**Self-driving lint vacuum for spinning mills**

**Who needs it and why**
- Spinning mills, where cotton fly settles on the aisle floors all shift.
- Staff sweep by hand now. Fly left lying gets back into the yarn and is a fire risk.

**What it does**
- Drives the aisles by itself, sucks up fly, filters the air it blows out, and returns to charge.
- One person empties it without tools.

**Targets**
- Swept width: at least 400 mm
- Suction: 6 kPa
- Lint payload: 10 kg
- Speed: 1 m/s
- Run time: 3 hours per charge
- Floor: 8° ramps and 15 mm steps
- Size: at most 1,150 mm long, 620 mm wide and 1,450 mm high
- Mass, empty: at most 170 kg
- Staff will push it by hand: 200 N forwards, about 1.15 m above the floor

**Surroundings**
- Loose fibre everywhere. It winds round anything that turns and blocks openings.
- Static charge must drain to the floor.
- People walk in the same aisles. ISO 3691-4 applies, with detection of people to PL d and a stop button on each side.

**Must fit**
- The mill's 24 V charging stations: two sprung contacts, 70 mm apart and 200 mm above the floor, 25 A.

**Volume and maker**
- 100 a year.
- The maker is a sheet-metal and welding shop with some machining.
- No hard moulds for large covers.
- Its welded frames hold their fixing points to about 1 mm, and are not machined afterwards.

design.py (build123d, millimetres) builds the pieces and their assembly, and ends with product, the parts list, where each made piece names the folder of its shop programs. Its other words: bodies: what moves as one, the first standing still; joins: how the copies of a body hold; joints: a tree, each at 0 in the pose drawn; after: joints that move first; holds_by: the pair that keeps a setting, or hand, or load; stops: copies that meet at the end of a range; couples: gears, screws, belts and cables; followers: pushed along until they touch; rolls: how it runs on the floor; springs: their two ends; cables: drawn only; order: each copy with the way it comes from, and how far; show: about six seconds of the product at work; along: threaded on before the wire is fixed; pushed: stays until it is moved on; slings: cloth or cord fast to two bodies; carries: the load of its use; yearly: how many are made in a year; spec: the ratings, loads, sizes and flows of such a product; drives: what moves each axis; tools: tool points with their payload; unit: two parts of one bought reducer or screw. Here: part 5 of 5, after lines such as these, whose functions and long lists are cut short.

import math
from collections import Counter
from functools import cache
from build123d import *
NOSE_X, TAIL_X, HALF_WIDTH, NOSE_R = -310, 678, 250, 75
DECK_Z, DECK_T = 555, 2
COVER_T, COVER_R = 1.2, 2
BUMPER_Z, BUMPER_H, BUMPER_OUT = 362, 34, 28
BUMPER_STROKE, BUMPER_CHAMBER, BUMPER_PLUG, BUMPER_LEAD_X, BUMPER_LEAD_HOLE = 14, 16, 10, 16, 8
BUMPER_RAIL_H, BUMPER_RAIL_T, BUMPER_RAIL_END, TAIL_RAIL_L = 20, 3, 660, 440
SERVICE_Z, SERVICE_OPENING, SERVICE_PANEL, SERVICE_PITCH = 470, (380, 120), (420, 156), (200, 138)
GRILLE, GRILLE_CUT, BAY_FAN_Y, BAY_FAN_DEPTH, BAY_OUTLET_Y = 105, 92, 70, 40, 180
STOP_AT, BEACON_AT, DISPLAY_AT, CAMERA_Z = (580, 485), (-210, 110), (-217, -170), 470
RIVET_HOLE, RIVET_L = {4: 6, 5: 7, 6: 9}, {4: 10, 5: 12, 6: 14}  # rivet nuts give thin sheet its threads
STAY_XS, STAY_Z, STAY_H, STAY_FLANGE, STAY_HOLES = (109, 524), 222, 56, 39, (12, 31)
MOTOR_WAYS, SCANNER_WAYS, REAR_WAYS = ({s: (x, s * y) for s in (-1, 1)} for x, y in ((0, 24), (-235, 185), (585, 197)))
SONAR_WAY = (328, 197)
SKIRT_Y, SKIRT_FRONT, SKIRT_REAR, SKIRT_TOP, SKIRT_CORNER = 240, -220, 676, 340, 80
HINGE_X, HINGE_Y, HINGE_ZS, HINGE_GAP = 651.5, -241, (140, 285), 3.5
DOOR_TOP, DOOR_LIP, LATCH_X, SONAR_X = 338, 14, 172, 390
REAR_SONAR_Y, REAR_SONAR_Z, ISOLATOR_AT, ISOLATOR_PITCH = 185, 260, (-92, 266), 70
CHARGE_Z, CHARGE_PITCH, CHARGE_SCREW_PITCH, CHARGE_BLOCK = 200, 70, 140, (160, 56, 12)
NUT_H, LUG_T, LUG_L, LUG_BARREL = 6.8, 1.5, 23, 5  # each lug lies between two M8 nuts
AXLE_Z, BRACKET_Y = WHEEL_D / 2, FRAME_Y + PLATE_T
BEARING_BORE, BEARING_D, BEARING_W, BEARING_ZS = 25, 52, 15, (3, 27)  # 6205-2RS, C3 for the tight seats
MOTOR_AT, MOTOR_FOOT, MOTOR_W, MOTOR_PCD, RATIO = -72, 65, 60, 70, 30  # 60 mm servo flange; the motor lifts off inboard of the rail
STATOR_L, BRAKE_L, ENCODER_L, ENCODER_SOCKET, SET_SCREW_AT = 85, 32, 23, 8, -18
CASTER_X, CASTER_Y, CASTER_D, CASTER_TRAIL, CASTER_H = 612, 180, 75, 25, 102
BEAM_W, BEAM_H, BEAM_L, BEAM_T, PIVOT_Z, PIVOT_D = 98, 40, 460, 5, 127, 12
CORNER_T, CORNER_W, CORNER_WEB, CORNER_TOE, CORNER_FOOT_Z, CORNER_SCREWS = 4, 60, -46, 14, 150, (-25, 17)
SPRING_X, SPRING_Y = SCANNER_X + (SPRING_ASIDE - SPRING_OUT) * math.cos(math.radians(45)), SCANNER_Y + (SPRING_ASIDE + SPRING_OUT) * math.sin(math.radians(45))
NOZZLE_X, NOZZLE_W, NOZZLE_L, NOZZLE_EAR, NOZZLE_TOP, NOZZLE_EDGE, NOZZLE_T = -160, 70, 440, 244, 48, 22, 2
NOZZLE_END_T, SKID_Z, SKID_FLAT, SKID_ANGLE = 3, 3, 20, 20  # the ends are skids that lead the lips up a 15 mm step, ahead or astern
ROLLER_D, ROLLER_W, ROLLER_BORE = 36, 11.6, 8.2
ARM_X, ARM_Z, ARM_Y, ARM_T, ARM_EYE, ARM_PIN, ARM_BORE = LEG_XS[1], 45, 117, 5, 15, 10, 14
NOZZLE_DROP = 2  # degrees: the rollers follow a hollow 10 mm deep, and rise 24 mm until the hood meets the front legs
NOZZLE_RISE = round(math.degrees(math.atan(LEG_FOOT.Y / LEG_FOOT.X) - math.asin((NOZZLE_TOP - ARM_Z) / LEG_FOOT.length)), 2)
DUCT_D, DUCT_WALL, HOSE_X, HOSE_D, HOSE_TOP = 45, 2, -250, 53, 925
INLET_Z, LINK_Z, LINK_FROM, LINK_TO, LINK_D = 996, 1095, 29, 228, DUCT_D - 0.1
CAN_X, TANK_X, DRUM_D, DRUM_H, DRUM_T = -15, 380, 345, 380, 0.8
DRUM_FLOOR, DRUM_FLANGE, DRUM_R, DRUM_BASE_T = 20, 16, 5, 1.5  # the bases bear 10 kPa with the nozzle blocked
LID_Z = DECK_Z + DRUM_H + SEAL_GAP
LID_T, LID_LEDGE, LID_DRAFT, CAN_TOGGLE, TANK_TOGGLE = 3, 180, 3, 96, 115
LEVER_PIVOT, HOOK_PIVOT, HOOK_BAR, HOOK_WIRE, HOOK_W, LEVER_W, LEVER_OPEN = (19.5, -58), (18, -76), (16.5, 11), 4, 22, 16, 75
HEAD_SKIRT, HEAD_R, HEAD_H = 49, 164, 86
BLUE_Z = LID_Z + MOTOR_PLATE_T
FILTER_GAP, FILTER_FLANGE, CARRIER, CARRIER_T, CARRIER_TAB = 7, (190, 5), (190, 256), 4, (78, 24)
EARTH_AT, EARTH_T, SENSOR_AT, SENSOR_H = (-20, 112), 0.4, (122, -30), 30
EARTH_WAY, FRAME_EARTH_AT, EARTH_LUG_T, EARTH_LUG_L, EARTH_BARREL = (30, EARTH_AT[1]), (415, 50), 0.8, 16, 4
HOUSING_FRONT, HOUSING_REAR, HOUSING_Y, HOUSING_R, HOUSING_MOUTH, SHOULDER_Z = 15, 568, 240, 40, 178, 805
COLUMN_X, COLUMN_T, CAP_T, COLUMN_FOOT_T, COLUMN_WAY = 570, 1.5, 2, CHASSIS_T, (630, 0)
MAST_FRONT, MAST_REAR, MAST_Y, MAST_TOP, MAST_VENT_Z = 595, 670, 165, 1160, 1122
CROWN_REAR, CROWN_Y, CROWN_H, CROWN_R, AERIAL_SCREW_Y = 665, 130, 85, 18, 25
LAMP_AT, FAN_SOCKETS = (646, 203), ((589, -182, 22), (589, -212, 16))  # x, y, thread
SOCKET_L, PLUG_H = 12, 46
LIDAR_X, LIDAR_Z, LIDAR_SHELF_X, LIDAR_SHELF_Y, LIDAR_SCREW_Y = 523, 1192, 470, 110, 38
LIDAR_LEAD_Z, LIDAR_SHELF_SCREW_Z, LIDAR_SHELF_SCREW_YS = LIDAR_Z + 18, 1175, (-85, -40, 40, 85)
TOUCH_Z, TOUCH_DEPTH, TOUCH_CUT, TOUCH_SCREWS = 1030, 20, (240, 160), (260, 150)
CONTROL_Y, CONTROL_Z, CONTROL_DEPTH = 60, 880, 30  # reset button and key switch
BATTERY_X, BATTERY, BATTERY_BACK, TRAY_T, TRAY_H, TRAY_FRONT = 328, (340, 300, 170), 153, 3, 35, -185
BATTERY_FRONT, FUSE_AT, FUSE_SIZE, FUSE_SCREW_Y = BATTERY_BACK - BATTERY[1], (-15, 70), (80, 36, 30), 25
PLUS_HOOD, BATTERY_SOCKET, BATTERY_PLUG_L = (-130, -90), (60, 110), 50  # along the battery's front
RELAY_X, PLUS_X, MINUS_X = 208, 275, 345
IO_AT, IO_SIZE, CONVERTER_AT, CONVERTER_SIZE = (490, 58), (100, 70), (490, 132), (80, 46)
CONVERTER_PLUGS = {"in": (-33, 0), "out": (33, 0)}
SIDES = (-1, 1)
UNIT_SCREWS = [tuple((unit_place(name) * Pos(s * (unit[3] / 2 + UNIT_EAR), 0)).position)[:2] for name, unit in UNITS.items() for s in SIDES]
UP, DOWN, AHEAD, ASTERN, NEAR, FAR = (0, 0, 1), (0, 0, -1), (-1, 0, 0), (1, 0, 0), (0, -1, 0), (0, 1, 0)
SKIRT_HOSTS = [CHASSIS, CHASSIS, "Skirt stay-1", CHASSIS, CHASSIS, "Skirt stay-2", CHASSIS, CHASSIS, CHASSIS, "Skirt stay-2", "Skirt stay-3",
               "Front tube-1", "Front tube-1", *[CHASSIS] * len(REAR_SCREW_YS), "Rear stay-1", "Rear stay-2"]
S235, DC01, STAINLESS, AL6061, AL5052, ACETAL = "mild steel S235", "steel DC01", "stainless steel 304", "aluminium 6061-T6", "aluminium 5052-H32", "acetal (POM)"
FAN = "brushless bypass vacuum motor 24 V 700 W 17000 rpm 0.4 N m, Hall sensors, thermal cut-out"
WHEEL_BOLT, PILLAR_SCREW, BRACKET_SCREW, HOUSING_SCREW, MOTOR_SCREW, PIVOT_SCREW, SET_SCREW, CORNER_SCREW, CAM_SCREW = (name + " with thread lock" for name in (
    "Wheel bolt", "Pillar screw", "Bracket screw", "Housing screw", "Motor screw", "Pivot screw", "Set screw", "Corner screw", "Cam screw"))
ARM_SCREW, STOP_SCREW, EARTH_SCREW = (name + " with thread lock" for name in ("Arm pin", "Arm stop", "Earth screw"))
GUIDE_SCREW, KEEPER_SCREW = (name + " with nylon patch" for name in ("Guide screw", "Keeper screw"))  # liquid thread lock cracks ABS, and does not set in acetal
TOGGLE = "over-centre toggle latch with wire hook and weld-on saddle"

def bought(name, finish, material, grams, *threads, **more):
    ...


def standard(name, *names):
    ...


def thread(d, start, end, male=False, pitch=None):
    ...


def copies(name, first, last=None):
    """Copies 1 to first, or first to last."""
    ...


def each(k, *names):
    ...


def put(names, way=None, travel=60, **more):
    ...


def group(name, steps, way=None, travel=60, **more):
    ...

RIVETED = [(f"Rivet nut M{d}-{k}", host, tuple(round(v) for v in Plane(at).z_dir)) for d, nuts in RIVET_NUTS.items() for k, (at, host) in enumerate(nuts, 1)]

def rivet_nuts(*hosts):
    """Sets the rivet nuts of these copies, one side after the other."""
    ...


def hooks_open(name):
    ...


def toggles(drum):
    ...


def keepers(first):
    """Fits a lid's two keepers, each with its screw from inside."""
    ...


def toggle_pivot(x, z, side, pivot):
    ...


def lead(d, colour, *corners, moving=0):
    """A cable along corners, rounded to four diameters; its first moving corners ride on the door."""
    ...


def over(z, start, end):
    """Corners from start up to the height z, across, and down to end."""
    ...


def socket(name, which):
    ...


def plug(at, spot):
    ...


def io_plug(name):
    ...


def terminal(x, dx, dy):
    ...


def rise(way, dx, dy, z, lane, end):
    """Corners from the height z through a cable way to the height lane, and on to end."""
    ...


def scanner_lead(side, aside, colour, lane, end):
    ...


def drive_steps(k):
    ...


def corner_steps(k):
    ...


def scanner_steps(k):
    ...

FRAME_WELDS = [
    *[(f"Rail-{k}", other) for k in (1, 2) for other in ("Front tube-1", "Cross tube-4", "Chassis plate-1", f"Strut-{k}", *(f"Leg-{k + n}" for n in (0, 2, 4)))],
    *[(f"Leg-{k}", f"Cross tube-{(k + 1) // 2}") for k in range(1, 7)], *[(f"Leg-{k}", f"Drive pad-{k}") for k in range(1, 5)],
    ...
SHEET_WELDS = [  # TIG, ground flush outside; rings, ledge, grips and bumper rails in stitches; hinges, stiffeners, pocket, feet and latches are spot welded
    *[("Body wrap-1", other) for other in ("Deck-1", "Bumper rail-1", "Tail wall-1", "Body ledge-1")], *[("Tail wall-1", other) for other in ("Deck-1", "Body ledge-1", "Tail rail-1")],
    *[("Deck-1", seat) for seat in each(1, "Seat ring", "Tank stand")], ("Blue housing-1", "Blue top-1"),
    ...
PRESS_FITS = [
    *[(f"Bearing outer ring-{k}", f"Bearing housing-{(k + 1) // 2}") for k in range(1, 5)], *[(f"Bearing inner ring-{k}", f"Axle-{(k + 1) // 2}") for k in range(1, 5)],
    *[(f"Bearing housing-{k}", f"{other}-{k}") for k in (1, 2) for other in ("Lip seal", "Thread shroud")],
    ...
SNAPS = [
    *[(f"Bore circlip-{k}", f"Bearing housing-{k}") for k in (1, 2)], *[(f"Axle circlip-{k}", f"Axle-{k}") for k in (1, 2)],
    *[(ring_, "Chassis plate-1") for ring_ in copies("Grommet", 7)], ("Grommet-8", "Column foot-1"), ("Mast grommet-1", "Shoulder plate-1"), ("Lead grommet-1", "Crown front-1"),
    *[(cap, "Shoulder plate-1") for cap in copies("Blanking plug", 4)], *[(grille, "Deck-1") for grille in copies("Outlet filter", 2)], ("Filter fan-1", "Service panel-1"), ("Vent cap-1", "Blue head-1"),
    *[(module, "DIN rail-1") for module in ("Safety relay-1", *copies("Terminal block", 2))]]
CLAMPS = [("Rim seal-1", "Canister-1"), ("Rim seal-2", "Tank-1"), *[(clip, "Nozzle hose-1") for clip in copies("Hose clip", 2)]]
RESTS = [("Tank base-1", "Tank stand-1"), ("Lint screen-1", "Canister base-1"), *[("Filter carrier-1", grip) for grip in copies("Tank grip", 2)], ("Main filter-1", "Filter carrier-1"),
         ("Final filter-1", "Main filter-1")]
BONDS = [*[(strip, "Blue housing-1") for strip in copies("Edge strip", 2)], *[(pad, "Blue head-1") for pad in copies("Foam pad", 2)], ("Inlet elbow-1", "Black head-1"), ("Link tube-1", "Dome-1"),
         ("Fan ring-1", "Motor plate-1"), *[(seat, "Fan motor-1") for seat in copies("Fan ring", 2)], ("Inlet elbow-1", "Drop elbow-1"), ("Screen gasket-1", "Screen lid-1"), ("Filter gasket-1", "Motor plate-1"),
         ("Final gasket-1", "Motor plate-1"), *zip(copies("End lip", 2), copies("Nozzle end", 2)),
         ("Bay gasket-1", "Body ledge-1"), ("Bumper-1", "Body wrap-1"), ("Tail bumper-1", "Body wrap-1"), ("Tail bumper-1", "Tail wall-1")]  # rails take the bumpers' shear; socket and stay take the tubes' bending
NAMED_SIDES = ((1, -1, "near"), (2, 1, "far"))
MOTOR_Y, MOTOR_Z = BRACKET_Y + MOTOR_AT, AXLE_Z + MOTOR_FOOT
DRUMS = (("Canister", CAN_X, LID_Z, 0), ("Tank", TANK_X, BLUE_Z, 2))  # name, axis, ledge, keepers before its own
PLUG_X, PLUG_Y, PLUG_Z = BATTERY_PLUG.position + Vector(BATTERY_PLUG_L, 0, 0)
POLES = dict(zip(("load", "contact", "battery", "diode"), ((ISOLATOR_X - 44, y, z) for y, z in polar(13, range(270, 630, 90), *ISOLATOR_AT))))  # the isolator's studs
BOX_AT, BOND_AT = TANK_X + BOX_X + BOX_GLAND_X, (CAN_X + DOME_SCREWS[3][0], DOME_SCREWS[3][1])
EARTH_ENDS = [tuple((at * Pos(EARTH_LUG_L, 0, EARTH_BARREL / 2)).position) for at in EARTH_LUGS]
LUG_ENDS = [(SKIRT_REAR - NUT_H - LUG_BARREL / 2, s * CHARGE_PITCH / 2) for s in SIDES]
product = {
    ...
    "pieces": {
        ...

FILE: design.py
        "Display": bought("battery display 12 V 0.5 W, RS485", "#6c7484 plastic", "ABS", 80),
        "Depth camera": bought("depth camera, USB 5 V 2 W", "black plastic", "aluminium", 90, *[thread(4, (s * 50, 0, 0), (s * 50, 0, -8)) for s in SIDES]),
        "Touch panel": bought("touch panel 10 inch, PoE 8 W", "black plastic", "ABS", 900), "Aerial": bought("puck aerial 2.4 and 5 GHz", "black plastic", "ABS", 60),
        "Navigation lidar": bought("16-line lidar, PoE 24 V 9 W, 30 m", "#4a4c38 paint", "aluminium", 830, *[thread(4, (0, s * LIDAR_SCREW_Y, 0), (0, s * LIDAR_SCREW_Y, 8)) for s in SIDES]),
        "Thumb screw": bought("knurled thumb screw DIN 464 M5x12", "stainless steel", STAINLESS, 13, thread(5, (0, 0, 0), (0, 0, -12), True)),
        "Skirt screw": bought("flanged button screw ISO 7380-2 M5x12, stainless", "stainless steel", STAINLESS, 3, thread(5, (0, 0, 0), (0, 0, -12), True)),
        "Rim seal": bought("clip-on edge seal with a steel core, a sponge bulb and a side lip, ring for a 345 mm drum", "black rubber", "rubber EPDM", 60),
        **{f"{drum} {piece}": bought(f"{TOGGLE}, {size} mm", finish, material, grams) for piece, grams in (("latch", 55), ("lever", 22), ("hook", 20))
           for drum, size, finish, material in (("Canister", CAN_TOGGLE, "blackened steel", STAINLESS), ("Tank", TANK_TOGGLE, "black paint", "steel"))},
        "Lint screen": bought("mesh strainer basket 300 x 322 with carrying bar", "stainless steel", STAINLESS, 950),
        "Drop elbow": bought("tube elbow 45 x 1.5, 90 degrees, one end with a socket", "stainless steel", STAINLESS, 230),
        "Earth spring": bought("earthing contact spring, strip 10 x 0.4", "stainless steel", "spring steel", 2, flexible=True),
        "Earth lug": bought("crimp ring lug 2.5 mm2 M4, tinned", "silver", "copper", 1),
        "Vent cap": bought("snap-in vent cap 120 mm with filter mat, for a 62 mm hole", "#8f9896 plastic", "PP", 55),
        "Upright hose": bought("antistatic suction hose 45 mm with cuffs", "#1c1c1e rubber", "TPU", 190, flexible=True, tube=HOSE_D),
        "Inlet elbow": bought("tube elbow 45 x 1.5, 90 degrees, polished", "stainless steel", STAINLESS, 280),
        "Link elbow": bought("antistatic rubber elbow 45 mm, 90 degrees, socket and tapered spigot", "#252a33 rubber", "rubber EPDM", 80),
        "Main filter": bought("pleated antistatic polyester filter cartridge 150 x 200 with a flange that takes an inner cartridge", "white plastic", "PP", 480),
        "Final filter": bought("pleated HEPA H13 inner filter cartridge 100 x 190 with flange", "white plastic", "PP", 220),
        "Fan motor": bought(FAN, "zinc steel", "aluminium", 1500), "Fan rotor": bought(FAN, "steel", "steel", 330), "Impeller": bought(FAN, "aluminium", "aluminium", 120),
        "Lock nut M16": bought("gland lock nut M16x1.5", "grey plastic", "PA6", 1, thread(16, (0, 0, 0), (0, 0, 5))),
        "Lock nut M12": bought("gland lock nut M12x1.5", "grey plastic", "PA6", 1, thread(12, (0, 0, 0), (0, 0, 5))),

        **standard("ISO4762 M8x16", BRACKET_SCREW, "Deck bolt"), **standard("ISO4762 M8x20", "Handle screw", STOP_SCREW), **standard("ISO4762 M8x40", PIVOT_SCREW),
        **standard("ISO4762 M6x30", HOUSING_SCREW), **standard("ISO4762 M6x16", "Battery screw", CORNER_SCREW, "Column foot screw"), **standard("ISO4762 M5x16", MOTOR_SCREW),
        **standard("ISO4762 M5x12", "Battery stop screw"), **standard("ISO4762 M3x8", "Board screw"), **standard("ISO4017 M8x20", WHEEL_BOLT, "Caster bolt"),

        **standard("ISO7380 M6x12", PILLAR_SCREW, GUIDE_SCREW), **standard("ISO7380 M5x20", "Charge block screw"), **standard("ISO7380 M5x16", "Plate screw"),
        **standard("ISO7380 M5x12", "Isolator screw", "Pipe screw"), **standard("ISO7380 M5x8", CAM_SCREW, "Strap screw", "Blue housing screw", "Shelf screw"),
        **standard("ISO7380 M4x16", "Dome screw", "Touch panel screw"), **standard("ISO7380 M4x10", "Box screw", "Unit screw", "Fuse screw", EARTH_SCREW), **standard("ISO4032 M4", "Earth nut"),
        **standard("ISO7380 M4x12", "Lip screw", "Column back screw", "Display screw", "Aerial screw", "Lidar shelf screw", "Hatch screw", "Stay screw", KEEPER_SCREW),
        **standard("ISO7380 M4x8", "Scanner screw", "Rail screw", "Panel screw", "Camera screw", "Lidar screw"),
        **standard("ISO7040 M10", "Pivot nut"), **standard("ISO7040 M8", "Caster nut"), **standard("ISO7040 M6", "Roller nut"), **standard("ISO4032 M8", "Contact nut"), **standard("ISO2338 6x16", "Dowel"),
        **standard("ISO4026 M6x6", SET_SCREW), **standard("DIN137 M4", "Spring washer M4"), **standard("DIN137 M5", "Spring washer M5"), **standard("DIN137 M8", "Spring washer M8"),
        **standard("CLINCH M5", "Clinch nut M5", "Sensor nut"), **standard("CLINCH M4", "Clinch nut M4"), **standard("STANDOFF M3x16", "Standoff"), **standard("INSERT M4x8", "Insert"),
        **standard("GLAND M16", "Gland M16"), **standard("GLAND M12", "Gland M12")},

    "bodies": {
        "chassis": ["Chassis plate-1"],
        **{f"{side} wheel": [*each(k, "Axle", "Wheel hub", "Tyre", "End washer", WHEEL_BOLT, "Drive key", "Wheel key", "Axle circlip", "Bearing spacer", "Reducer output"),
                             *copies("Bearing inner ring", 2 * k - 1, 2 * k)] for k, _, side in NAMED_SIDES},
        **{f"{side} rotor": each(k, "Motor rotor", "Reducer input", SET_SCREW) for k, _, side in NAMED_SIDES},
        "caster beam": [*each(1, "Caster beam", "Pivot bolt", "Pivot nut", "Pivot washer", "Drag strap", "Strap screw"), *copies("Caster plate", 2), *copies("Caster bolt", 8), *copies("Caster nut", 8)],
        **{f"{side} caster fork": [f"Caster fork-{k}"] for k, _, side in NAMED_SIDES}, **{f"{side} caster wheel": [f"Caster wheel-{k}"] for k, _, side in NAMED_SIDES},
        "nozzle": [*each(1, "Nozzle hood", "Nozzle outlet", "Front lip", "Rear lip"), *copies("Lip screw", 8), *copies("Rivet nut M4", 8),
                   *[copy for name in ("Nozzle end", "End lip", "Guide sleeve", "Nozzle arm", "Arm bush", "Roller pin", "Roller nut", "Lip strip") for copy in copies(name, 2)]],
        **{f"{side} roller": [f"Nozzle roller-{k}"] for k, _, side in NAMED_SIDES},
        **{f"{side} {drum.lower()} {piece}": [f"{drum} {piece}-{k}"] for drum, *_ in DRUMS for piece in ("lever", "hook") for k, _, side in NAMED_SIDES},
        "fan": ["Fan rotor-1", "Impeller-1"],
        "door": [*each(1, "Door", "Latch body", "Ultrasonic sensor", "Panel nut"), "Panel nut-5", *copies("Hinge door leaf", 2), *copies("Door stiffener", 2)],
        "latch": each(1, "Latch spindle", "Latch cam", CAM_SCREW)},

    "joins": [[a, b, kind] for kind, pairs in (("weld", FRAME_WELDS + SHEET_WELDS), ("press", PRESS_FITS), ("snap", SNAPS), ("clamp", CLAMPS), ("glue", BONDS),
                                               ("crimp", [(nut, host) for nut, host, _ in RIVETED]), ("overmould", [each(k, "Tyre", "Wheel hub") for k in (1, 2)]), ("rests", RESTS)) for a, b in pairs],

    "joints": [
        *[joint for _, s, side in NAMED_SIDES for joint in (
            {"name": f"{side} wheel", "type": "hinge", "on": "chassis", "moves": f"{side} wheel", "at": [0, s * (BRACKET_Y + BEARING_ZS[1]), AXLE_Z], "axis": NEAR},
            {"name": f"{side} rotor", "type": "hinge", "on": "chassis", "moves": f"{side} rotor", "at": [0, s * MOTOR_Y, MOTOR_Z], "axis": UP})],
        {"name": "caster beam", "type": "hinge", "on": "chassis", "moves": "caster beam", "at": [CASTER_X, 0, PIVOT_Z], "axis": ASTERN, "range": [-3, 3], "holds_by": "load"},  # it follows an uneven floor
        {"name": "nozzle float", "type": "hinge", "on": "chassis", "moves": "nozzle", "at": [ARM_X, 0, ARM_Z], "axis": FAR, "range": [-NOZZLE_DROP, NOZZLE_RISE]},
        *[joint for _, s, side in NAMED_SIDES for joint in (
            {"name": f"{side} caster swivel", "type": "hinge", "on": "caster beam", "moves": f"{side} caster fork", "at": [CASTER_X, s * CASTER_Y, CASTER_H - 15], "axis": UP},
            {"name": f"{side} caster wheel", "type": "hinge", "on": f"{side} caster fork", "moves": f"{side} caster wheel", "at": [CASTER_X + CASTER_TRAIL, s * CASTER_Y, CASTER_D / 2], "axis": NEAR},
            {"name": f"{side} roller", "type": "hinge", "on": "nozzle", "moves": f"{side} roller", "at": [NOZZLE_X, s * (NOZZLE_L / 2 + NOZZLE_END_T + 6), ROLLER_D / 2], "axis": NEAR})],
        # The rim seal's push holds each lever past centre, on its pad
        *[joint for drum, x, z, _ in DRUMS for k, s, side in NAMED_SIDES for name in [f"{side} {drum.lower()}"] for joint in (
            {"name": f"{name} lever", "type": "hinge", "on": "chassis", "moves": f"{name} lever", "at": toggle_pivot(x, z, s, LEVER_PIVOT), "axis": [s, 0, 0], "range": [0, LEVER_OPEN],
             "holds_by": each(k, f"{drum} lever", f"{drum} latch")},
            {"name": f"{name} hook", "type": "hinge", "on": f"{name} lever", "moves": f"{name} hook", "at": toggle_pivot(x, z, s, HOOK_PIVOT), "axis": [-s, 0, 0], "range": [-1, LEVER_OPEN + 45]})],
        {"name": "fan", "type": "hinge", "on": "chassis", "moves": "fan", "at": [TANK_X, 0, BLUE_Z + 60], "axis": UP},
        {"name": "door", "type": "hinge", "on": "chassis", "moves": "door", "at": [HINGE_X, HINGE_Y, STAY_Z], "axis": UP, "range": [0, 110], "after": {"latch": 90}, "holds_by": ["Latch cam-1", "Skirt stay-1"]},
        {"name": "latch", "type": "hinge", "on": "door", "moves": "latch", "at": [LATCH_X, -SKIRT_Y, STAY_Z], "axis": NEAR, "range": [0, 90], "holds_by": ["Latch spindle-1", "Latch body-1"]}],
    "stops": [
        {"joint": "caster beam", "at": -3, "between": ["Caster beam-1", "Rubber buffer-1"]}, {"joint": "caster beam", "at": 3, "between": ["Caster beam-1", "Rubber buffer-2"]},
        {"joint": "nozzle float", "at": -NOZZLE_DROP, "between": ["Nozzle arm-1", f"{STOP_SCREW}-1"]}, {"joint": "nozzle float", "at": NOZZLE_RISE, "between": ["Nozzle hood-1", "Leg-1"]},
        *[{"joint": f"{side} {drum.lower()} lever", "at": 0, "between": each(k, f"{drum} lever", f"{drum} latch")} for drum, *_ in DRUMS for k, _, side in NAMED_SIDES]],
    "followers": [{"joint": f"{side} {drum.lower()} hook", "between": [f"{drum} hook-{k}", f"Lid keeper-{before + k}"], "pushed": True} for drum, _, _, before in DRUMS for k, _, side in NAMED_SIDES],
    "slings": [["Nozzle hose-1", "nozzle", "chassis"]],
    "couples": [{"follows": f"{side} rotor", "drive": f"{side} wheel", "ratio": -s * RATIO, "between": each(k, "Reducer input", "Reducer output"), "unit": True} for k, s, side in NAMED_SIDES],
    "springs": [{"copy": f"Nozzle spring-{k}", "from": ["nozzle", [SPRING_X, s * SPRING_Y, NOZZLE_TOP]], "to": ["chassis", [SPRING_X, s * SPRING_Y, CORNER_FOOT_Z]]} for k, s, _ in NAMED_SIDES],
    "rolls": {"along": AHEAD, "wheels": [[f"{side} {joint}", f"{piece}-{k}"] for joint, piece in (("wheel", "Tyre"), ("caster wheel", "Caster wheel"), ("roller", "Nozzle roller")) for k, _, side in NAMED_SIDES]},
    "drives": [
        *[{"joint": f"{side} wheel", "by": each(k, "Motor stator", "Motor rotor"), "rated": 34, "peak": 68, "speed": 600, "brake": True} for k, _, side in NAMED_SIDES],
        {"joint": "fan", "by": ["Fan motor-1", "Fan rotor-1"], "rated": 0.39, "peak": 0.48, "speed": 102000}],
    "tools": [{"on": "Canister base-1", "at": [CAN_X, 0, DECK_Z + DRUM_FLOOR], "payload_kg": 10}],
    "carries": [{"on": ["Canister base-1"], "newtons": 100}],

    # Rails
    #   25.6 V, 77 A, 124 A at peak: cells > main fuse, 100 A, on the battery > keyed plug > isolator > plus block; minus block > plug. 25 mm2.
    #   Charge, 25 A: plus contact > the isolator's second pole > charge diode > fused way of the plus block; minus contact > minus block. The diode keeps the bare contacts dead. 6 mm2.
    #   25.6 V switched, 40 A: plus block, 50 A fuse > wheel contactor > servo driver (2 x 20 A). 10 mm2.
    #   25.6 V switched, 32 A: plus block, 50 A fuse > fan contactor > suction driver. 10 mm2. The coasting fan so cannot feed the wheels.
    #   The precharge module fills both drivers through 10 Ohm before the safety relay closes their contactors.
    #   25.6 V fused, 5 A: blocks > computer, converter board, the servo driver's logic and brakes, safety relay > scanners.
    #   The computer's ports feed lidar, touch panel, camera, inertial unit and vacuum sensor; it reads the battery's charge by CAN, and docks at 15%.
    #   12 V, 1.5 A: converter board > IO board > lamps, beacon, display and ultrasonic sensors; converter board > wireless client and filter fan.
    # Each pin-out on the boards has a plug of its own: 25.6 V in, JST VH 2; 12 V out, XH 6; 12 V in, Micro-Fit 2; relay contact, PH 2; lamps, XH 2; suction driver, XH 3; bus, XH 4.
    # Each wheel motor has a phase, a brake and an encoder cable to the servo driver, and a second encoder cable to the safety relay; the fan has a phase and a Hall cable to the suction driver,
    # which unplug at the column's shoulder; the vacuum sensor shares the Hall cable, and reports a full basket, a blocked nozzle or a clogged filter.
    # Static charge: tank > grips > carrier and filter > earth spring > stud on the motor plate > lead to the motor's earth terminal > the phase cable's earth core > plug >
    # lead to the bare electronics plate > frame > the caster beam's dry bronze bushes > drag strap > floor. The canister's thumb screws bond it and the basket; the inlet is bonded through the hoses.
    # Stop circuit: in the scanners' warning field, 2 m, the computer slows to 0.3 m/s. Two stop buttons, two safety edges and both scanners' OSSD outputs trip the safety relay, for a stop
    # of category 1 (SS1, IEC 61800-5-2): the driver's quick stop ramps the motors down at 1.5 m/s2, with 12 N m a wheel; the casters would lift at 5.6 m/s2.
    # At standstill, or after 0.8 s, the relay opens the two STO channels and closes the brakes, which so only hold; they close in motion only if the ramp or the supply fails.
    # After a scanner's trip the contactors stay shut, and it goes on once the field has been free for 2 s. A button, an edge or a fault also drops the fan's contactor at once
    # and the wheels' with STO; the relay reads their mirror contacts, and waits for the reset button.
    # The relay reads ramp and speed from each safety encoder's own output, and trips if the driver's speed signal differs. From 1.05 m/s the robot stops in 0.48 m (0.1 s and the ramp),
    # inside a protective field of 0.8 m; astern, and sideways in turns, the tail is held to 0.1 m/s, and stops in 8 mm (0.04 s and the ramp) of the edge's 14.
    # The key switch has three positions: run; back off, at 0.1 m/s with the edges muted while the reset button is held; push, with the drives off and the brakes open.
    # A cable of several cores is one line, without its ties, and most of them without their plugs and lugs
    "cables": [
        lead(11, "red", (BATTERY_X + PLUS_HOOD[1], PLUG_Y, PLUG_Z), (BATTERY_X + FUSE_AT[0] - FUSE_SIZE[0] / 2, PLUG_Y, PLUG_Z)),
        lead(11, "red", (BATTERY_X + FUSE_AT[0] + FUSE_SIZE[0] / 2, PLUG_Y, PLUG_Z), (BATTERY_X + BATTERY_SOCKET[0], PLUG_Y, PLUG_Z)),
        lead(11, "red", (PLUG_X, PLUG_Y, PLUG_Z + 14), (522, -170, 190), (572, -176, 215), (572, -160, 285), (575, *POLES["battery"][1:]), POLES["battery"]),
        lead(11, "black", (PLUG_X, PLUG_Y, PLUG_Z - 14), (524, -176, 165), *rise(REAR_WAYS[-1], -6, 4, 200, 470, terminal(MINUS_X, -12, -22))),
        lead(4, "violet", (PLUG_X, PLUG_Y - 6, PLUG_Z), (520, -190, 178), *rise(REAR_WAYS[-1], 0, 12.5, 225, 462, socket("computer", "battery"))),
        lead(11, "red", POLES["load"], (565, *POLES["load"][1:]), *rise(REAR_WAYS[-1], 6, 4, POLES["load"][2], 520, terminal(PLUS_X, 12, -25))),
        lead(5, "red", (*LUG_ENDS[1], CHARGE_Z + LUG_L), (*LUG_ENDS[1], ISOLATOR_AT[1]), (590, 20, ISOLATOR_AT[1]), (590, *POLES["contact"][1:]), POLES["contact"]),
        lead(5, "red", POLES["diode"], (593, *POLES["diode"][1:]), (593, POLES["diode"][1], 303), (580, 35, 303), *rise(REAR_WAYS[1], -5, -4, 303, 450, socket("charge diode", "in"))),
        lead(5, "red", *over(535, socket("charge diode", "out"), terminal(PLUS_X, -15, 0))),
        lead(5, "black", (*LUG_ENDS[0], CHARGE_Z + LUG_L), (*LUG_ENDS[0], 250), (590, -35, 250), *rise(REAR_WAYS[1], 5, -4, 250, 525, terminal(MINUS_X, 15, 0))),
        lead(2, "green", (-168, -DUCT_D / 2, INLET_Z), (-162, -45, INLET_Z), (*BOND_AT, INLET_Z), (*BOND_AT, LID_Z + HEAD_H - RIVET_L[4])),  # bonds the screen's lid to the inlet
        *[cable for name, driver, dx, z in (("wheel contactor", "servo driver", 0, 460), ("fan contactor", "suction driver", 18, 470)) for cable in (
            lead(8, "red", *over(z, terminal(PLUS_X, dx, 20), socket(name, "in"))),
            lead(8, "red", *over(z + 20, socket(name, "out"), socket(driver, "plus"))),
            lead(3, "red", *over(z - 25, socket("precharge", name), socket(name, "precharge"))),
            lead(5, "yellow", *over(z + 35, terminal(RELAY_X, 26, 40 - dx), socket(name, "coil"))))],  # coil and mirror contact
        lead(3, "red", *over(425, terminal(PLUS_X, -12, 30), socket("precharge", "in"))),
        lead(3, "yellow", *over(472, terminal(RELAY_X, 26, 8), socket("precharge", "control"))),
        lead(8, "black", *over(492, terminal(MINUS_X, -15, 25), socket("servo driver", "minus"))),
        lead(8, "black", *over(445, terminal(MINUS_X, 15, 25), socket("suction driver", "minus"))),
        lead(5, "yellow", *over(480, terminal(RELAY_X, -26, 40), socket("servo driver", "safety"))),  # quick stop, STO and brakes
        lead(5, "green", *over(487, terminal(RELAY_X, -26, 28), socket("servo driver", "speed"))),
        *[lead(4, colour, *over(z + k, terminal(x, dx, dy), end)) for colour, pole, x, k in (("red", "plus", PLUS_X, 0), ("black", "minus", MINUS_X, 5)) for z, dx, dy, end in (
            (432, 0, 32, socket("computer", pole)), (476, -18, -28, terminal(RELAY_X, 26, -40 + 2 * k)), (438, 0, 8, plug(CONVERTER_AT, CONVERTER_PLUGS["in"])),
            (464, -20, 14, socket("servo driver", f"logic {pole}")))],
        lead(4, "grey", *over(400, plug(CONVERTER_AT, CONVERTER_PLUGS["out"]), io_plug("supply"))),
        lead(4, "grey", *over(446, plug(CONVERTER_AT, CONVERTER_PLUGS["out"]), socket("wireless client", "supply"))),
        lead(4, "grey", *over(536, plug(CONVERTER_AT, CONVERTER_PLUGS["out"]), (TAIL_X - 20, BAY_FAN_Y, SERVICE_Z + GRILLE_CUT / 2))),
        lead(4, "yellow", *over(497, terminal(RELAY_X, 0, 40), io_plug("relay"))),
        lead(4, "grey", *over(426, socket("computer", "io"), io_plug("computer"))),
        lead(4, "grey", *over(430, socket("suction driver", "control"), io_plug("suction"))),
        lead(5, "violet", *over(435, socket("computer", "bus"), socket("servo driver", "bus"))),
        lead(4, "black", *over(428, socket("computer", "inertial"), socket("inertial unit", "usb"))),
        lead(5, "blue", *over(435, socket("computer", "network"), socket("wireless client", "network"))),
        *[cable for s in SIDES for cable in (
            lead(8, "orange", (0, s * (MOTOR_Y - 40), MOTOR_Z + 67), *rise(MOTOR_WAYS[s], 0, -s * 6, MOTOR_Z + 67, 440, socket("servo driver", f"motor {s}"))),
            lead(4, "black", (-5, s * (MOTOR_Y - 38), MOTOR_Z + 100), *rise(MOTOR_WAYS[s], -5, s * 7, MOTOR_Z + 100, 425, socket("servo driver", f"brake {s}"))),
            lead(6, "yellow", (-ENCODER_SOCKET, s * (MOTOR_Y - 38), MOTOR_Z + 127), *rise(MOTOR_WAYS[s], -11, -s, MOTOR_Z + 127, 515, terminal(RELAY_X, -26, s * 24 - 10))),
            lead(6, "green", (ENCODER_SOCKET, s * (MOTOR_Y - 38), MOTOR_Z + 127), *rise(MOTOR_WAYS[s], 5, s * 6, MOTOR_Z + 127, 410, socket("servo driver", f"encoder {s}"))),
            scanner_lead(s, -4, "black", 455, socket("computer", f"scanner {s}")), scanner_lead(s, 4, "yellow", 525, terminal(RELAY_X, -26, s * 10 - 10)),
            *[lead(2.5, colour, (MAST_REAR - CONTROL_DEPTH, s * CONTROL_Y, CONTROL_Z + k * 4), (COLUMN_WAY[0] - 8 - k * 2, s * CONTROL_Y, CONTROL_Z + k * 4),
                   *rise(COLUMN_WAY, 9 + k * 1.5, s * 8, 850 - k * 2, 505 - k * 2, terminal(RELAY_X, 6 + k * 3, s * 12))) for k, colour in ((-1, "yellow"), (1, "white"))],
            lead(5, "yellow", (STOP_AT[0] - 11, s * 215, STOP_AT[1]), (430, s * 215, STOP_AT[1]), (*terminal(RELAY_X, -12, s * 30)[:2], 512), terminal(RELAY_X, -12, s * 30)),
            lead(4, "grey", (SKIRT_REAR - 22, s * REAR_SONAR_Y, REAR_SONAR_Z), (625, s * REAR_SONAR_Y, REAR_SONAR_Z), *rise(REAR_WAYS[s], 4, s * 9, REAR_SONAR_Z, 440, io_plug(f"rear sonar {s}"))),
            lead(4, "grey", (LAMP_AT[0], s * LAMP_AT[1], SHOULDER_Z - 16), (LAMP_AT[0], s * LAMP_AT[1], 730), *rise(COLUMN_WAY, -8 + s * 2, 7 + s * 3, 730, 415, io_plug(f"lamp {s}"))))],
        lead(4, "grey", (SONAR_X, 218, STAY_Z), (SONAR_X, SONAR_WAY[1], STAY_Z), *rise(SONAR_WAY, 0, 0, STAY_Z, 420, io_plug("side sonar 1"))),
        lead(4, "grey", (SONAR_X, -218, STAY_Z), (SONAR_X, -195, STAY_Z), (450, -228, STAY_Z), (600, -228, STAY_Z), (640, -215, 190), (600, -185, 200),
             *rise(REAR_WAYS[-1], -4, -9, 240, 425, io_plug("side sonar -1")), moving=4),
        *[lead(4, "yellow", (s * BUMPER_LEAD_X, -HALF_WIDTH - BUMPER_RAIL_T, BUMPER_Z), *over(504, (s * BUMPER_LEAD_X, -205, BUMPER_Z), terminal(RELAY_X, -12, -s * 8))) for s in SIDES],
        lead(5, "black", (NOSE_X + COVER_T + 24, 45, CAMERA_Z), (*socket("computer", "camera")[:2], CAMERA_Z), socket("computer", "camera")),
        lead(4, "grey", (*DISPLAY_AT, DECK_Z), (*DISPLAY_AT, 500), (-100, -90, 500), (*io_plug("display")[:2], 500), io_plug("display")),
        lead(4, "grey", *over(510, (*BEACON_AT, DECK_Z - 16), io_plug("beacon"))),
        lead(6, "black", (LIDAR_X + 51.5, 0, LIDAR_LEAD_Z), *rise(COLUMN_WAY, 9, 0, LIDAR_LEAD_Z, 480, socket("computer", "lidar"))),
        lead(5, "blue", (MAST_REAR - TOUCH_DEPTH, 10, TOUCH_Z), *rise(COLUMN_WAY, 1, 10, TOUCH_Z, 468, socket("computer", "panel"))),
        lead(3, "black", *rise(COLUMN_WAY, 1, 2, MAST_TOP + CROWN_H, 490, socket("wireless client", "aerial"))),
        lead(10, "black", (TANK_X + 56, 2, 1026), (BOX_AT, 5, 1026), (BOX_AT, 5, 1120), (BOX_AT, -95, 1120), (566, -110, 1085), (556, -140, 960), (*FAN_SOCKETS[0][:2], 895), (*FAN_SOCKETS[0][:2], SHOULDER_Z + PLUG_H)),
        lead(10, "black", (*FAN_SOCKETS[0][:2], SHOULDER_Z - SOCKET_L), (*FAN_SOCKETS[0][:2], 670), *rise(COLUMN_WAY, -6, -5, 670, 450, socket("suction driver", "phases"))),
        lead(3, "green", EARTH_ENDS[0], *rise(EARTH_WAY, TANK_X, 0, EARTH_ENDS[0][2], 1048, (TANK_X + 51, 8, 1035))),  # the earth core, on from the motor's terminal block
        lead(3, "green", (FAN_SOCKETS[0][0] + 8, FAN_SOCKETS[0][1], SHOULDER_Z - SOCKET_L), (FAN_SOCKETS[0][0] + 8, FAN_SOCKETS[0][1], 685),
             *rise(COLUMN_WAY, -13, 1, 685, 440, (FRAME_EARTH_AT[0], 90, EARTH_ENDS[1][2])), EARTH_ENDS[1]),
        lead(6, "black", (TANK_X + 56, -8, 1021), (BOX_AT, -7, 1021), (BOX_AT, -7, 1092), (BOX_AT, -85, 1092), (538, -105, 1075), (524, -135, 1000), (545, -175, 925), (*FAN_SOCKETS[1][:2], 878), (*FAN_SOCKETS[1][:2], SHOULDER_Z + PLUG_H)),
        lead(6, "black", (*FAN_SOCKETS[1][:2], SHOULDER_Z - SOCKET_L), (*FAN_SOCKETS[1][:2], 700), *rise(COLUMN_WAY, 3, -10, 700, 465, socket("suction driver", "hall"))),
        lead(3, "black", *over(1048, (TANK_X + SENSOR_AT[0], SENSOR_AT[1], BLUE_Z + 2 + SENSOR_H), (TANK_X + 51, -8, 1035))),
        lead(3, "black", (FAN_SOCKETS[1][0] + 5, FAN_SOCKETS[1][1], SHOULDER_Z - SOCKET_L), (FAN_SOCKETS[1][0] + 5, FAN_SOCKETS[1][1], 715), *rise(COLUMN_WAY, -3, -13, 715, 486, socket("computer", "vacuum")))],

    "order": [
        *group("frame", [
            put("Rail-1"), put("Cross tube-4", FAR), put("Rail-2", FAR), put("Front tube-1", AHEAD), put(copies("Leg", 6), DOWN), put(copies("Cross tube", 3), DOWN),
            put(copies("Sill", 2), DOWN), put(copies("Strut", 2), ASTERN), put("Caster bridge-1", DOWN), put(copies("Drive pad", 4), DOWN, 160),
            put(copies("Arm lug", 2), DOWN), put(copies("Arm lug", 3, 4), ASTERN, 30),
            put("Skirt stay-1", NEAR), put(copies("Skirt stay", 2, 3), FAR), put(copies("Rear stay", 2), ASTERN),
            put("Battery tray-1", NEAR, 400), put("Chassis plate-1", UP), put(copies("Post", 4), UP), put(copies("Post cap", 4), UP)]),
        *rivet_nuts(*SKIRT_HOSTS, "Battery tray-1"), put(copies("Grommet", 7), UP), *drive_steps(1), *drive_steps(2),
        put([*copies("Rubber buffer", 2), "Dowel-5"], DOWN),
        *group("pivot block", [put("Pivot block-1"), put("Pivot bush-1", AHEAD), put("Pivot bush-2", ASTERN)], DOWN, 100), put(copies(PIVOT_SCREW, 4), DOWN),
        *group("casters", [put("Caster beam-1"), *[put(each(k, "Caster plate", "Caster fork", "Caster wheel"), DOWN) for k in (1, 2)], put(copies("Caster bolt", 8), DOWN), put(copies("Caster nut", 8), UP)], DOWN, 120),
        put("Pivot bolt-1", ASTERN, 130), put("Pivot washer-1", AHEAD, 22), put("Pivot nut-1", AHEAD, 20), put("Drag strap-1", DOWN), put("Strap screw-1", DOWN),
        *group("battery", [put("Battery-1"), put("Main fuse-1", NEAR), put(copies("Fuse screw", 2), NEAR)], NEAR, 400),
        put(copies("Battery screw", 2), NEAR), put(copies("Battery stop screw", 2), UP, 30), put("Battery plug-1", ASTERN, 28),
        put("Front skirt-1", AHEAD, 400), put(copies("Skirt screw", 3), NEAR), put(copies("Skirt screw", 4, 6), FAR), put(copies("Skirt screw", 12, 13), AHEAD),
        *group("side panel", [put("Side panel-1"), put("Ultrasonic sensor-2", FAR), put("Panel nut-2", NEAR)], FAR), put(copies("Skirt screw", 7, 11), FAR),
        *group("rear skirt", [
            put("Rear skirt-1"), put("Isolator pocket-1", AHEAD), *[put(each(k, "Hinge fixed leaf", "Hinge door leaf"), UP, 200) for k in (1, 2)],
            *group("door", [put("Door-1"), put(copies("Door stiffener", 2), FAR)], NEAR), put(copies("Clinch nut M5", 4), AHEAD),
            put("Ultrasonic sensor-1", NEAR), put(copies("Ultrasonic sensor", 3, 4), ASTERN), put(each(1, "Latch body", "Latch spindle"), NEAR),
            put(["Panel nut-1", "Panel nut-5"], FAR), put(copies("Panel nut", 3, 4), AHEAD), put("Latch cam-1", FAR), put(f"{CAM_SCREW}-1", FAR),
            put(each(1, "Isolator switch", "Charge block"), ASTERN), put(copies("Charge contact", 2), ASTERN), put(copies("Contact nut", 2), AHEAD),
            put(copies("Cable lug", 2), AHEAD), put(copies("Contact nut", 3, 4), AHEAD),
            put(copies("Spring washer M5", 2), ASTERN), put([*copies("Isolator screw", 2), *copies("Charge block screw", 2)], ASTERN)], ASTERN, 600),
        put(copies("Skirt screw", 14, 19), ASTERN), *corner_steps(1), *corner_steps(2),
        *group("suction pipe", [put("Suction pipe-1"), put("Pipe flange-1", DOWN, 160)], UP, 160), put(copies("Pipe screw", 2), UP),
        *group("nozzle hose", [put("Nozzle hose-1"), put("Hose clip-1", DOWN), put("Hose clip-2", UP)], DOWN),
        *group("nozzle", [
            put("Nozzle hood-1"), put(copies("Nozzle end", 2), DOWN), put(["Nozzle outlet-1", *copies("Guide sleeve", 2), *copies("Nozzle arm", 2)], UP), *rivet_nuts("Nozzle hood-1"),
            put("Front lip-1", AHEAD), put("Rear lip-1", ASTERN, 10), put("Lip strip-1", AHEAD), put("Lip strip-2", ASTERN, 10), put(copies("Lip screw", 4), AHEAD), put(copies("Lip screw", 5, 8), ASTERN),
            *[put(f"{name}-{k}", (0, s, 0)) for k, s, _ in NAMED_SIDES for name in ("Nozzle roller", "Roller pin")],
            *[put(f"{name}-{k}", path=[[0, -s * 12, 0], [0, 0, -40]]) for k, s, _ in NAMED_SIDES for name in ("Roller nut", "End lip")],
            put("Arm bush-1", FAR), put("Arm bush-2", NEAR), put(copies("Nozzle spring", 2), UP)], DOWN, 150),
        *[put(each(k, ARM_SCREW, STOP_SCREW), (0, s, 0), 140) for k, s, _ in NAMED_SIDES], *scanner_steps(1), *scanner_steps(2),
        *[step for k, s, side in NAMED_SIDES for step in (
            put(f"Wheel key-{k}", (0, s, 0)), *group(f"{side} wheel", [put(f"Wheel hub-{k}"), put(f"Tyre-{k}", (0, s, 0))], (0, s, 0)), put(f"End washer-{k}", (0, s, 0)), put(f"{WHEEL_BOLT}-{k}", (0, s, 0)))],
        *group("electronics", [
            put("Electronics plate-1"), put(copies("Standoff", 8), DOWN),
            put([*each(1, "Servo driver", "Wireless client", "Computer", "Inertial unit", "Precharge module", "Suction driver", "Charge diode", "DIN rail", "IO board", "Converter board"), *copies("Contactor", 2)], UP),
            put([*copies("Unit screw", len(UNIT_SCREWS)), *copies("Rail screw", 2), *copies("Board screw", 8)], UP), put(["Safety relay-1", *copies("Terminal block", 2)], UP),
            put("Earth lug-2", UP), put("Spring washer M4-10", UP), put(f"{EARTH_SCREW}-2", UP)], UP, 220),
        put(copies("Plate screw", 4), UP),
        *group("upper body", [
            *group("hood", [put("Body wrap-1"), put("Tail wall-1", ASTERN), put("Body ledge-1", DOWN), put("Deck-1", UP), put(each(1, "Seat ring", "Tank stand"), UP),
                            put("Bumper rail-1", AHEAD, 1000), put("Tail rail-1", ASTERN)]), *rivet_nuts("Deck-1"),
            put(copies("Clinch nut M4", 6), AHEAD), put("Bumper-1", AHEAD, 350), put("Tail bumper-1", ASTERN, 720), put("Bay gasket-1", DOWN), put(copies("Outlet filter", 2), UP),
            *[put(each(k, "Emergency stop switch", "Emergency stop button"), (0, s, 0)) for k, s, _ in NAMED_SIDES], put("Panel nut-6", FAR), put("Panel nut-7", NEAR),
            put(each(1, "Beacon", "Display"), UP), put("Panel nut-8", DOWN), put(copies("Display screw", 2), UP), put("Depth camera-1", ASTERN), put(copies("Camera screw", 2), AHEAD),
            *group("blue housing", [put("Blue housing-1"), put(copies("Clinch nut M5", 5, 8), UP, 260), put("Blue top-1", UP), put(copies("Edge strip", 2), AHEAD)], UP),
            put(copies("Blue housing screw", 4), DOWN)], UP, 300),
        put([*copies("Deck bolt", 4), *each(1, "Front hatch cover", "Rear hatch cover")], UP), put(copies("Hatch screw", 8), UP),
        put("Service panel-1", ASTERN), put(copies("Panel screw", 6), ASTERN), put("Filter fan-1", ASTERN), put("Upright hose-1", UP, 80),
        *group("column", [
            *group("column weldment", [
                put("Column base-1"), put("Shoulder plate-1", UP), put(copies("Mast gusset", 2), DOWN, 260), put("Column foot-1", DOWN), put("Mast-1", UP), put("Mast back-1", ASTERN), put("Mast cap-1", UP),
                put("Crown hood-1", UP), put("Crown front-1", AHEAD), put("Crown back-1", ASTERN)]),
            *rivet_nuts("Column base-1", "Mast back-1", "Crown hood-1", "Crown front-1"),
            put(["Grommet-8", "Mast grommet-1"], UP, 20), put([*copies("Tail lamp", 2), "Aerial-1"], UP),
            put(each(1, "Power socket", "Power plug"), UP), put(each(1, "Signal socket", "Signal plug"), UP),
            put(["Panel nut-11", "Lock nut M16-2"], path=[[0, 0, -60], [0, 40, 0], [120, 0, 0]]), put(copies("Panel nut", 9, 10), path=[[0, 0, -60], [120, 0, 0]]), put(copies("Aerial screw", 2), UP),
            put(each(1, "Reset button", "Key switch"), ASTERN), put(copies("Panel nut", 12, 13), path=[[-35, 0, 0], [0, 0, 120], [90, 0, 0]]),
            put("Lead grommet-1", AHEAD), put("Touch panel-1", ASTERN), put(copies("Touch panel screw", 4), ASTERN),
            *group("lidar", [put("Lidar shelf-1"), put("Navigation lidar-1", UP), put(copies("Lidar screw", 2), DOWN)], AHEAD), put(copies("Lidar shelf screw", 4), AHEAD)], UP, 700),
        put(copies("Column foot screw", 4), UP, 280), put(copies("Blanking plug", 4), UP), put("Column back-1", ASTERN), put(copies("Column back screw", 6), ASTERN),
        *group("canister", [put("Canister-1"), put("Canister base-1", DOWN), put(copies("Canister foot", 2), AHEAD), *toggles("Canister"), put("Rim seal-1", UP)], UP, 400),
        put(copies("Thumb screw", 2), UP), put("Lint screen-1", UP, 400),
        *group("tank", [put("Tank-1"), put("Tank base-1", DOWN), put(copies("Tank grip", 2), UP), *toggles("Tank"), put("Rim seal-2", UP)], path=[[0, 0, 210], [0, 450, 0]]),
        put("Filter carrier-1", path=[[0, 0, 60], [-60, 0, 0]]), put("Main filter-1", UP, 230), put("Final filter-1", UP, 210),

        *group("vacuum head", [
            *group("motor plate", [put("Motor plate-1"), put("Down pipe-1", UP, 80)]),
            put(["Sensor nut-1", *copies("Pillar", 4)], UP), put([*copies(PILLAR_SCREW, 4), *each(1, "Earth spring", "Filter gasket", "Final gasket")], DOWN), put(f"{EARTH_SCREW}-1", DOWN),
            put(each(1, "Vacuum sensor", "Earth lug"), UP), put("Spring washer M4-9", UP), put("Earth nut-1", UP),
            put("Fan ring-1", UP), put(each(1, "Fan motor", "Fan rotor", "Impeller"), UP), put("Cooling baffle-1", UP, 80), put("Fan ring-2", UP),
            *group("blue head", [
                put("Blue head-1"), *keepers(3), put(["Clamp plate-1", *copies("Foam pad", 2)], DOWN, 150), put("Vent cap-1", UP),
                put("Handle-1", UP), put(copies("Spring washer M8", 2), DOWN), put(copies("Handle screw", 2), DOWN),
                *group("terminal box", [put("Terminal box-1"), put(copies("Insert", 2), DOWN), put(each(1, "Gland M16", "Gland M12"), NEAR),
                                        put(each(1, "Lock nut M16", "Lock nut M12"), path=[[0, 20, 0], [0, 0, -80]])], UP),
                put(copies("Spring washer M4", 7, 8), DOWN), put(copies("Box screw", 2), DOWN)], UP, 150),
            put(copies(PILLAR_SCREW, 5, 8), UP)],
            path=[[0, 0, 35], [-150, 0, 0], [0, 0, 100]], aside=hooks_open("Tank hook")),  # any lift from 16 to 50 mm frees it
        *group("separator head", [
            put("Black head-1"), *keepers(1),
            *group("screen", [*group("screen lid", [put("Screen lid-1"), put("Drop elbow-1", UP)]), put(copies("Pillar", 5, 7), UP), put([*copies(PILLAR_SCREW, 9, 11), "Screen gasket-1"], DOWN),
                              put("Screen ring-1", UP), *rivet_nuts("Screen ring-1"), put(copies(PILLAR_SCREW, 12, 14), UP)], DOWN, 150),
            put(each(1, "Dome gasket", "Link stay"), UP), put(copies("Stay screw", 2), UP), put("Dome-1", UP, 110),
            put(copies("Spring washer M4", 6), UP), put(copies("Dome screw", 6), UP), put("Inlet elbow-1", AHEAD), put("Link tube-1", ASTERN, 100), put("Link elbow-1", ASTERN)], UP, 150, aside=hooks_open("Canister hook"))],

    "show": [
        {"light": True, "move": {"fan": 1440}, "seconds": 0.7, "steady": True},
        {"move": {"roll": 500, "fan": 4320}, "seconds": 1.6},
        {"move": {"roll": 650, "nozzle float": 4, "fan": 5400}, "seconds": 0.6},
        {"move": {"roll": 1100, "nozzle float": 0, "fan": 7560}, "seconds": 1.1},
        {"move": {"near caster swivel": 180, "far caster swivel": -180, "roll": 1050, "fan": 9000}, "seconds": 0.8},
        {"move": {"roll": 970, "fan": 10800}, "seconds": 1},
        {"move": {"latch": 90}, "seconds": 0.4}, {"move": {"door": 100, "near canister lever": LEVER_OPEN, "far canister lever": LEVER_OPEN}, "seconds": 0.9}],

    "spec": {"size": [1044, 556, 1292], "grams": 130000, "volts": 25.6, "watts": 860, "run_hours": 3,
             "loads": [{"on": "Mast cap-1", "newtons": 200, "way": AHEAD, "at": [MAST_REAR, 0, MAST_TOP]}],  # pushed by hand
             "flows": [{"of": "air", "bar": 0.06, "in": [NOZZLE_X, 0, NOZZLE_TOP + 10], "out": [TANK_X, 0, LID_Z - FILTER_GAP / 2], "bore": 40}]},
}
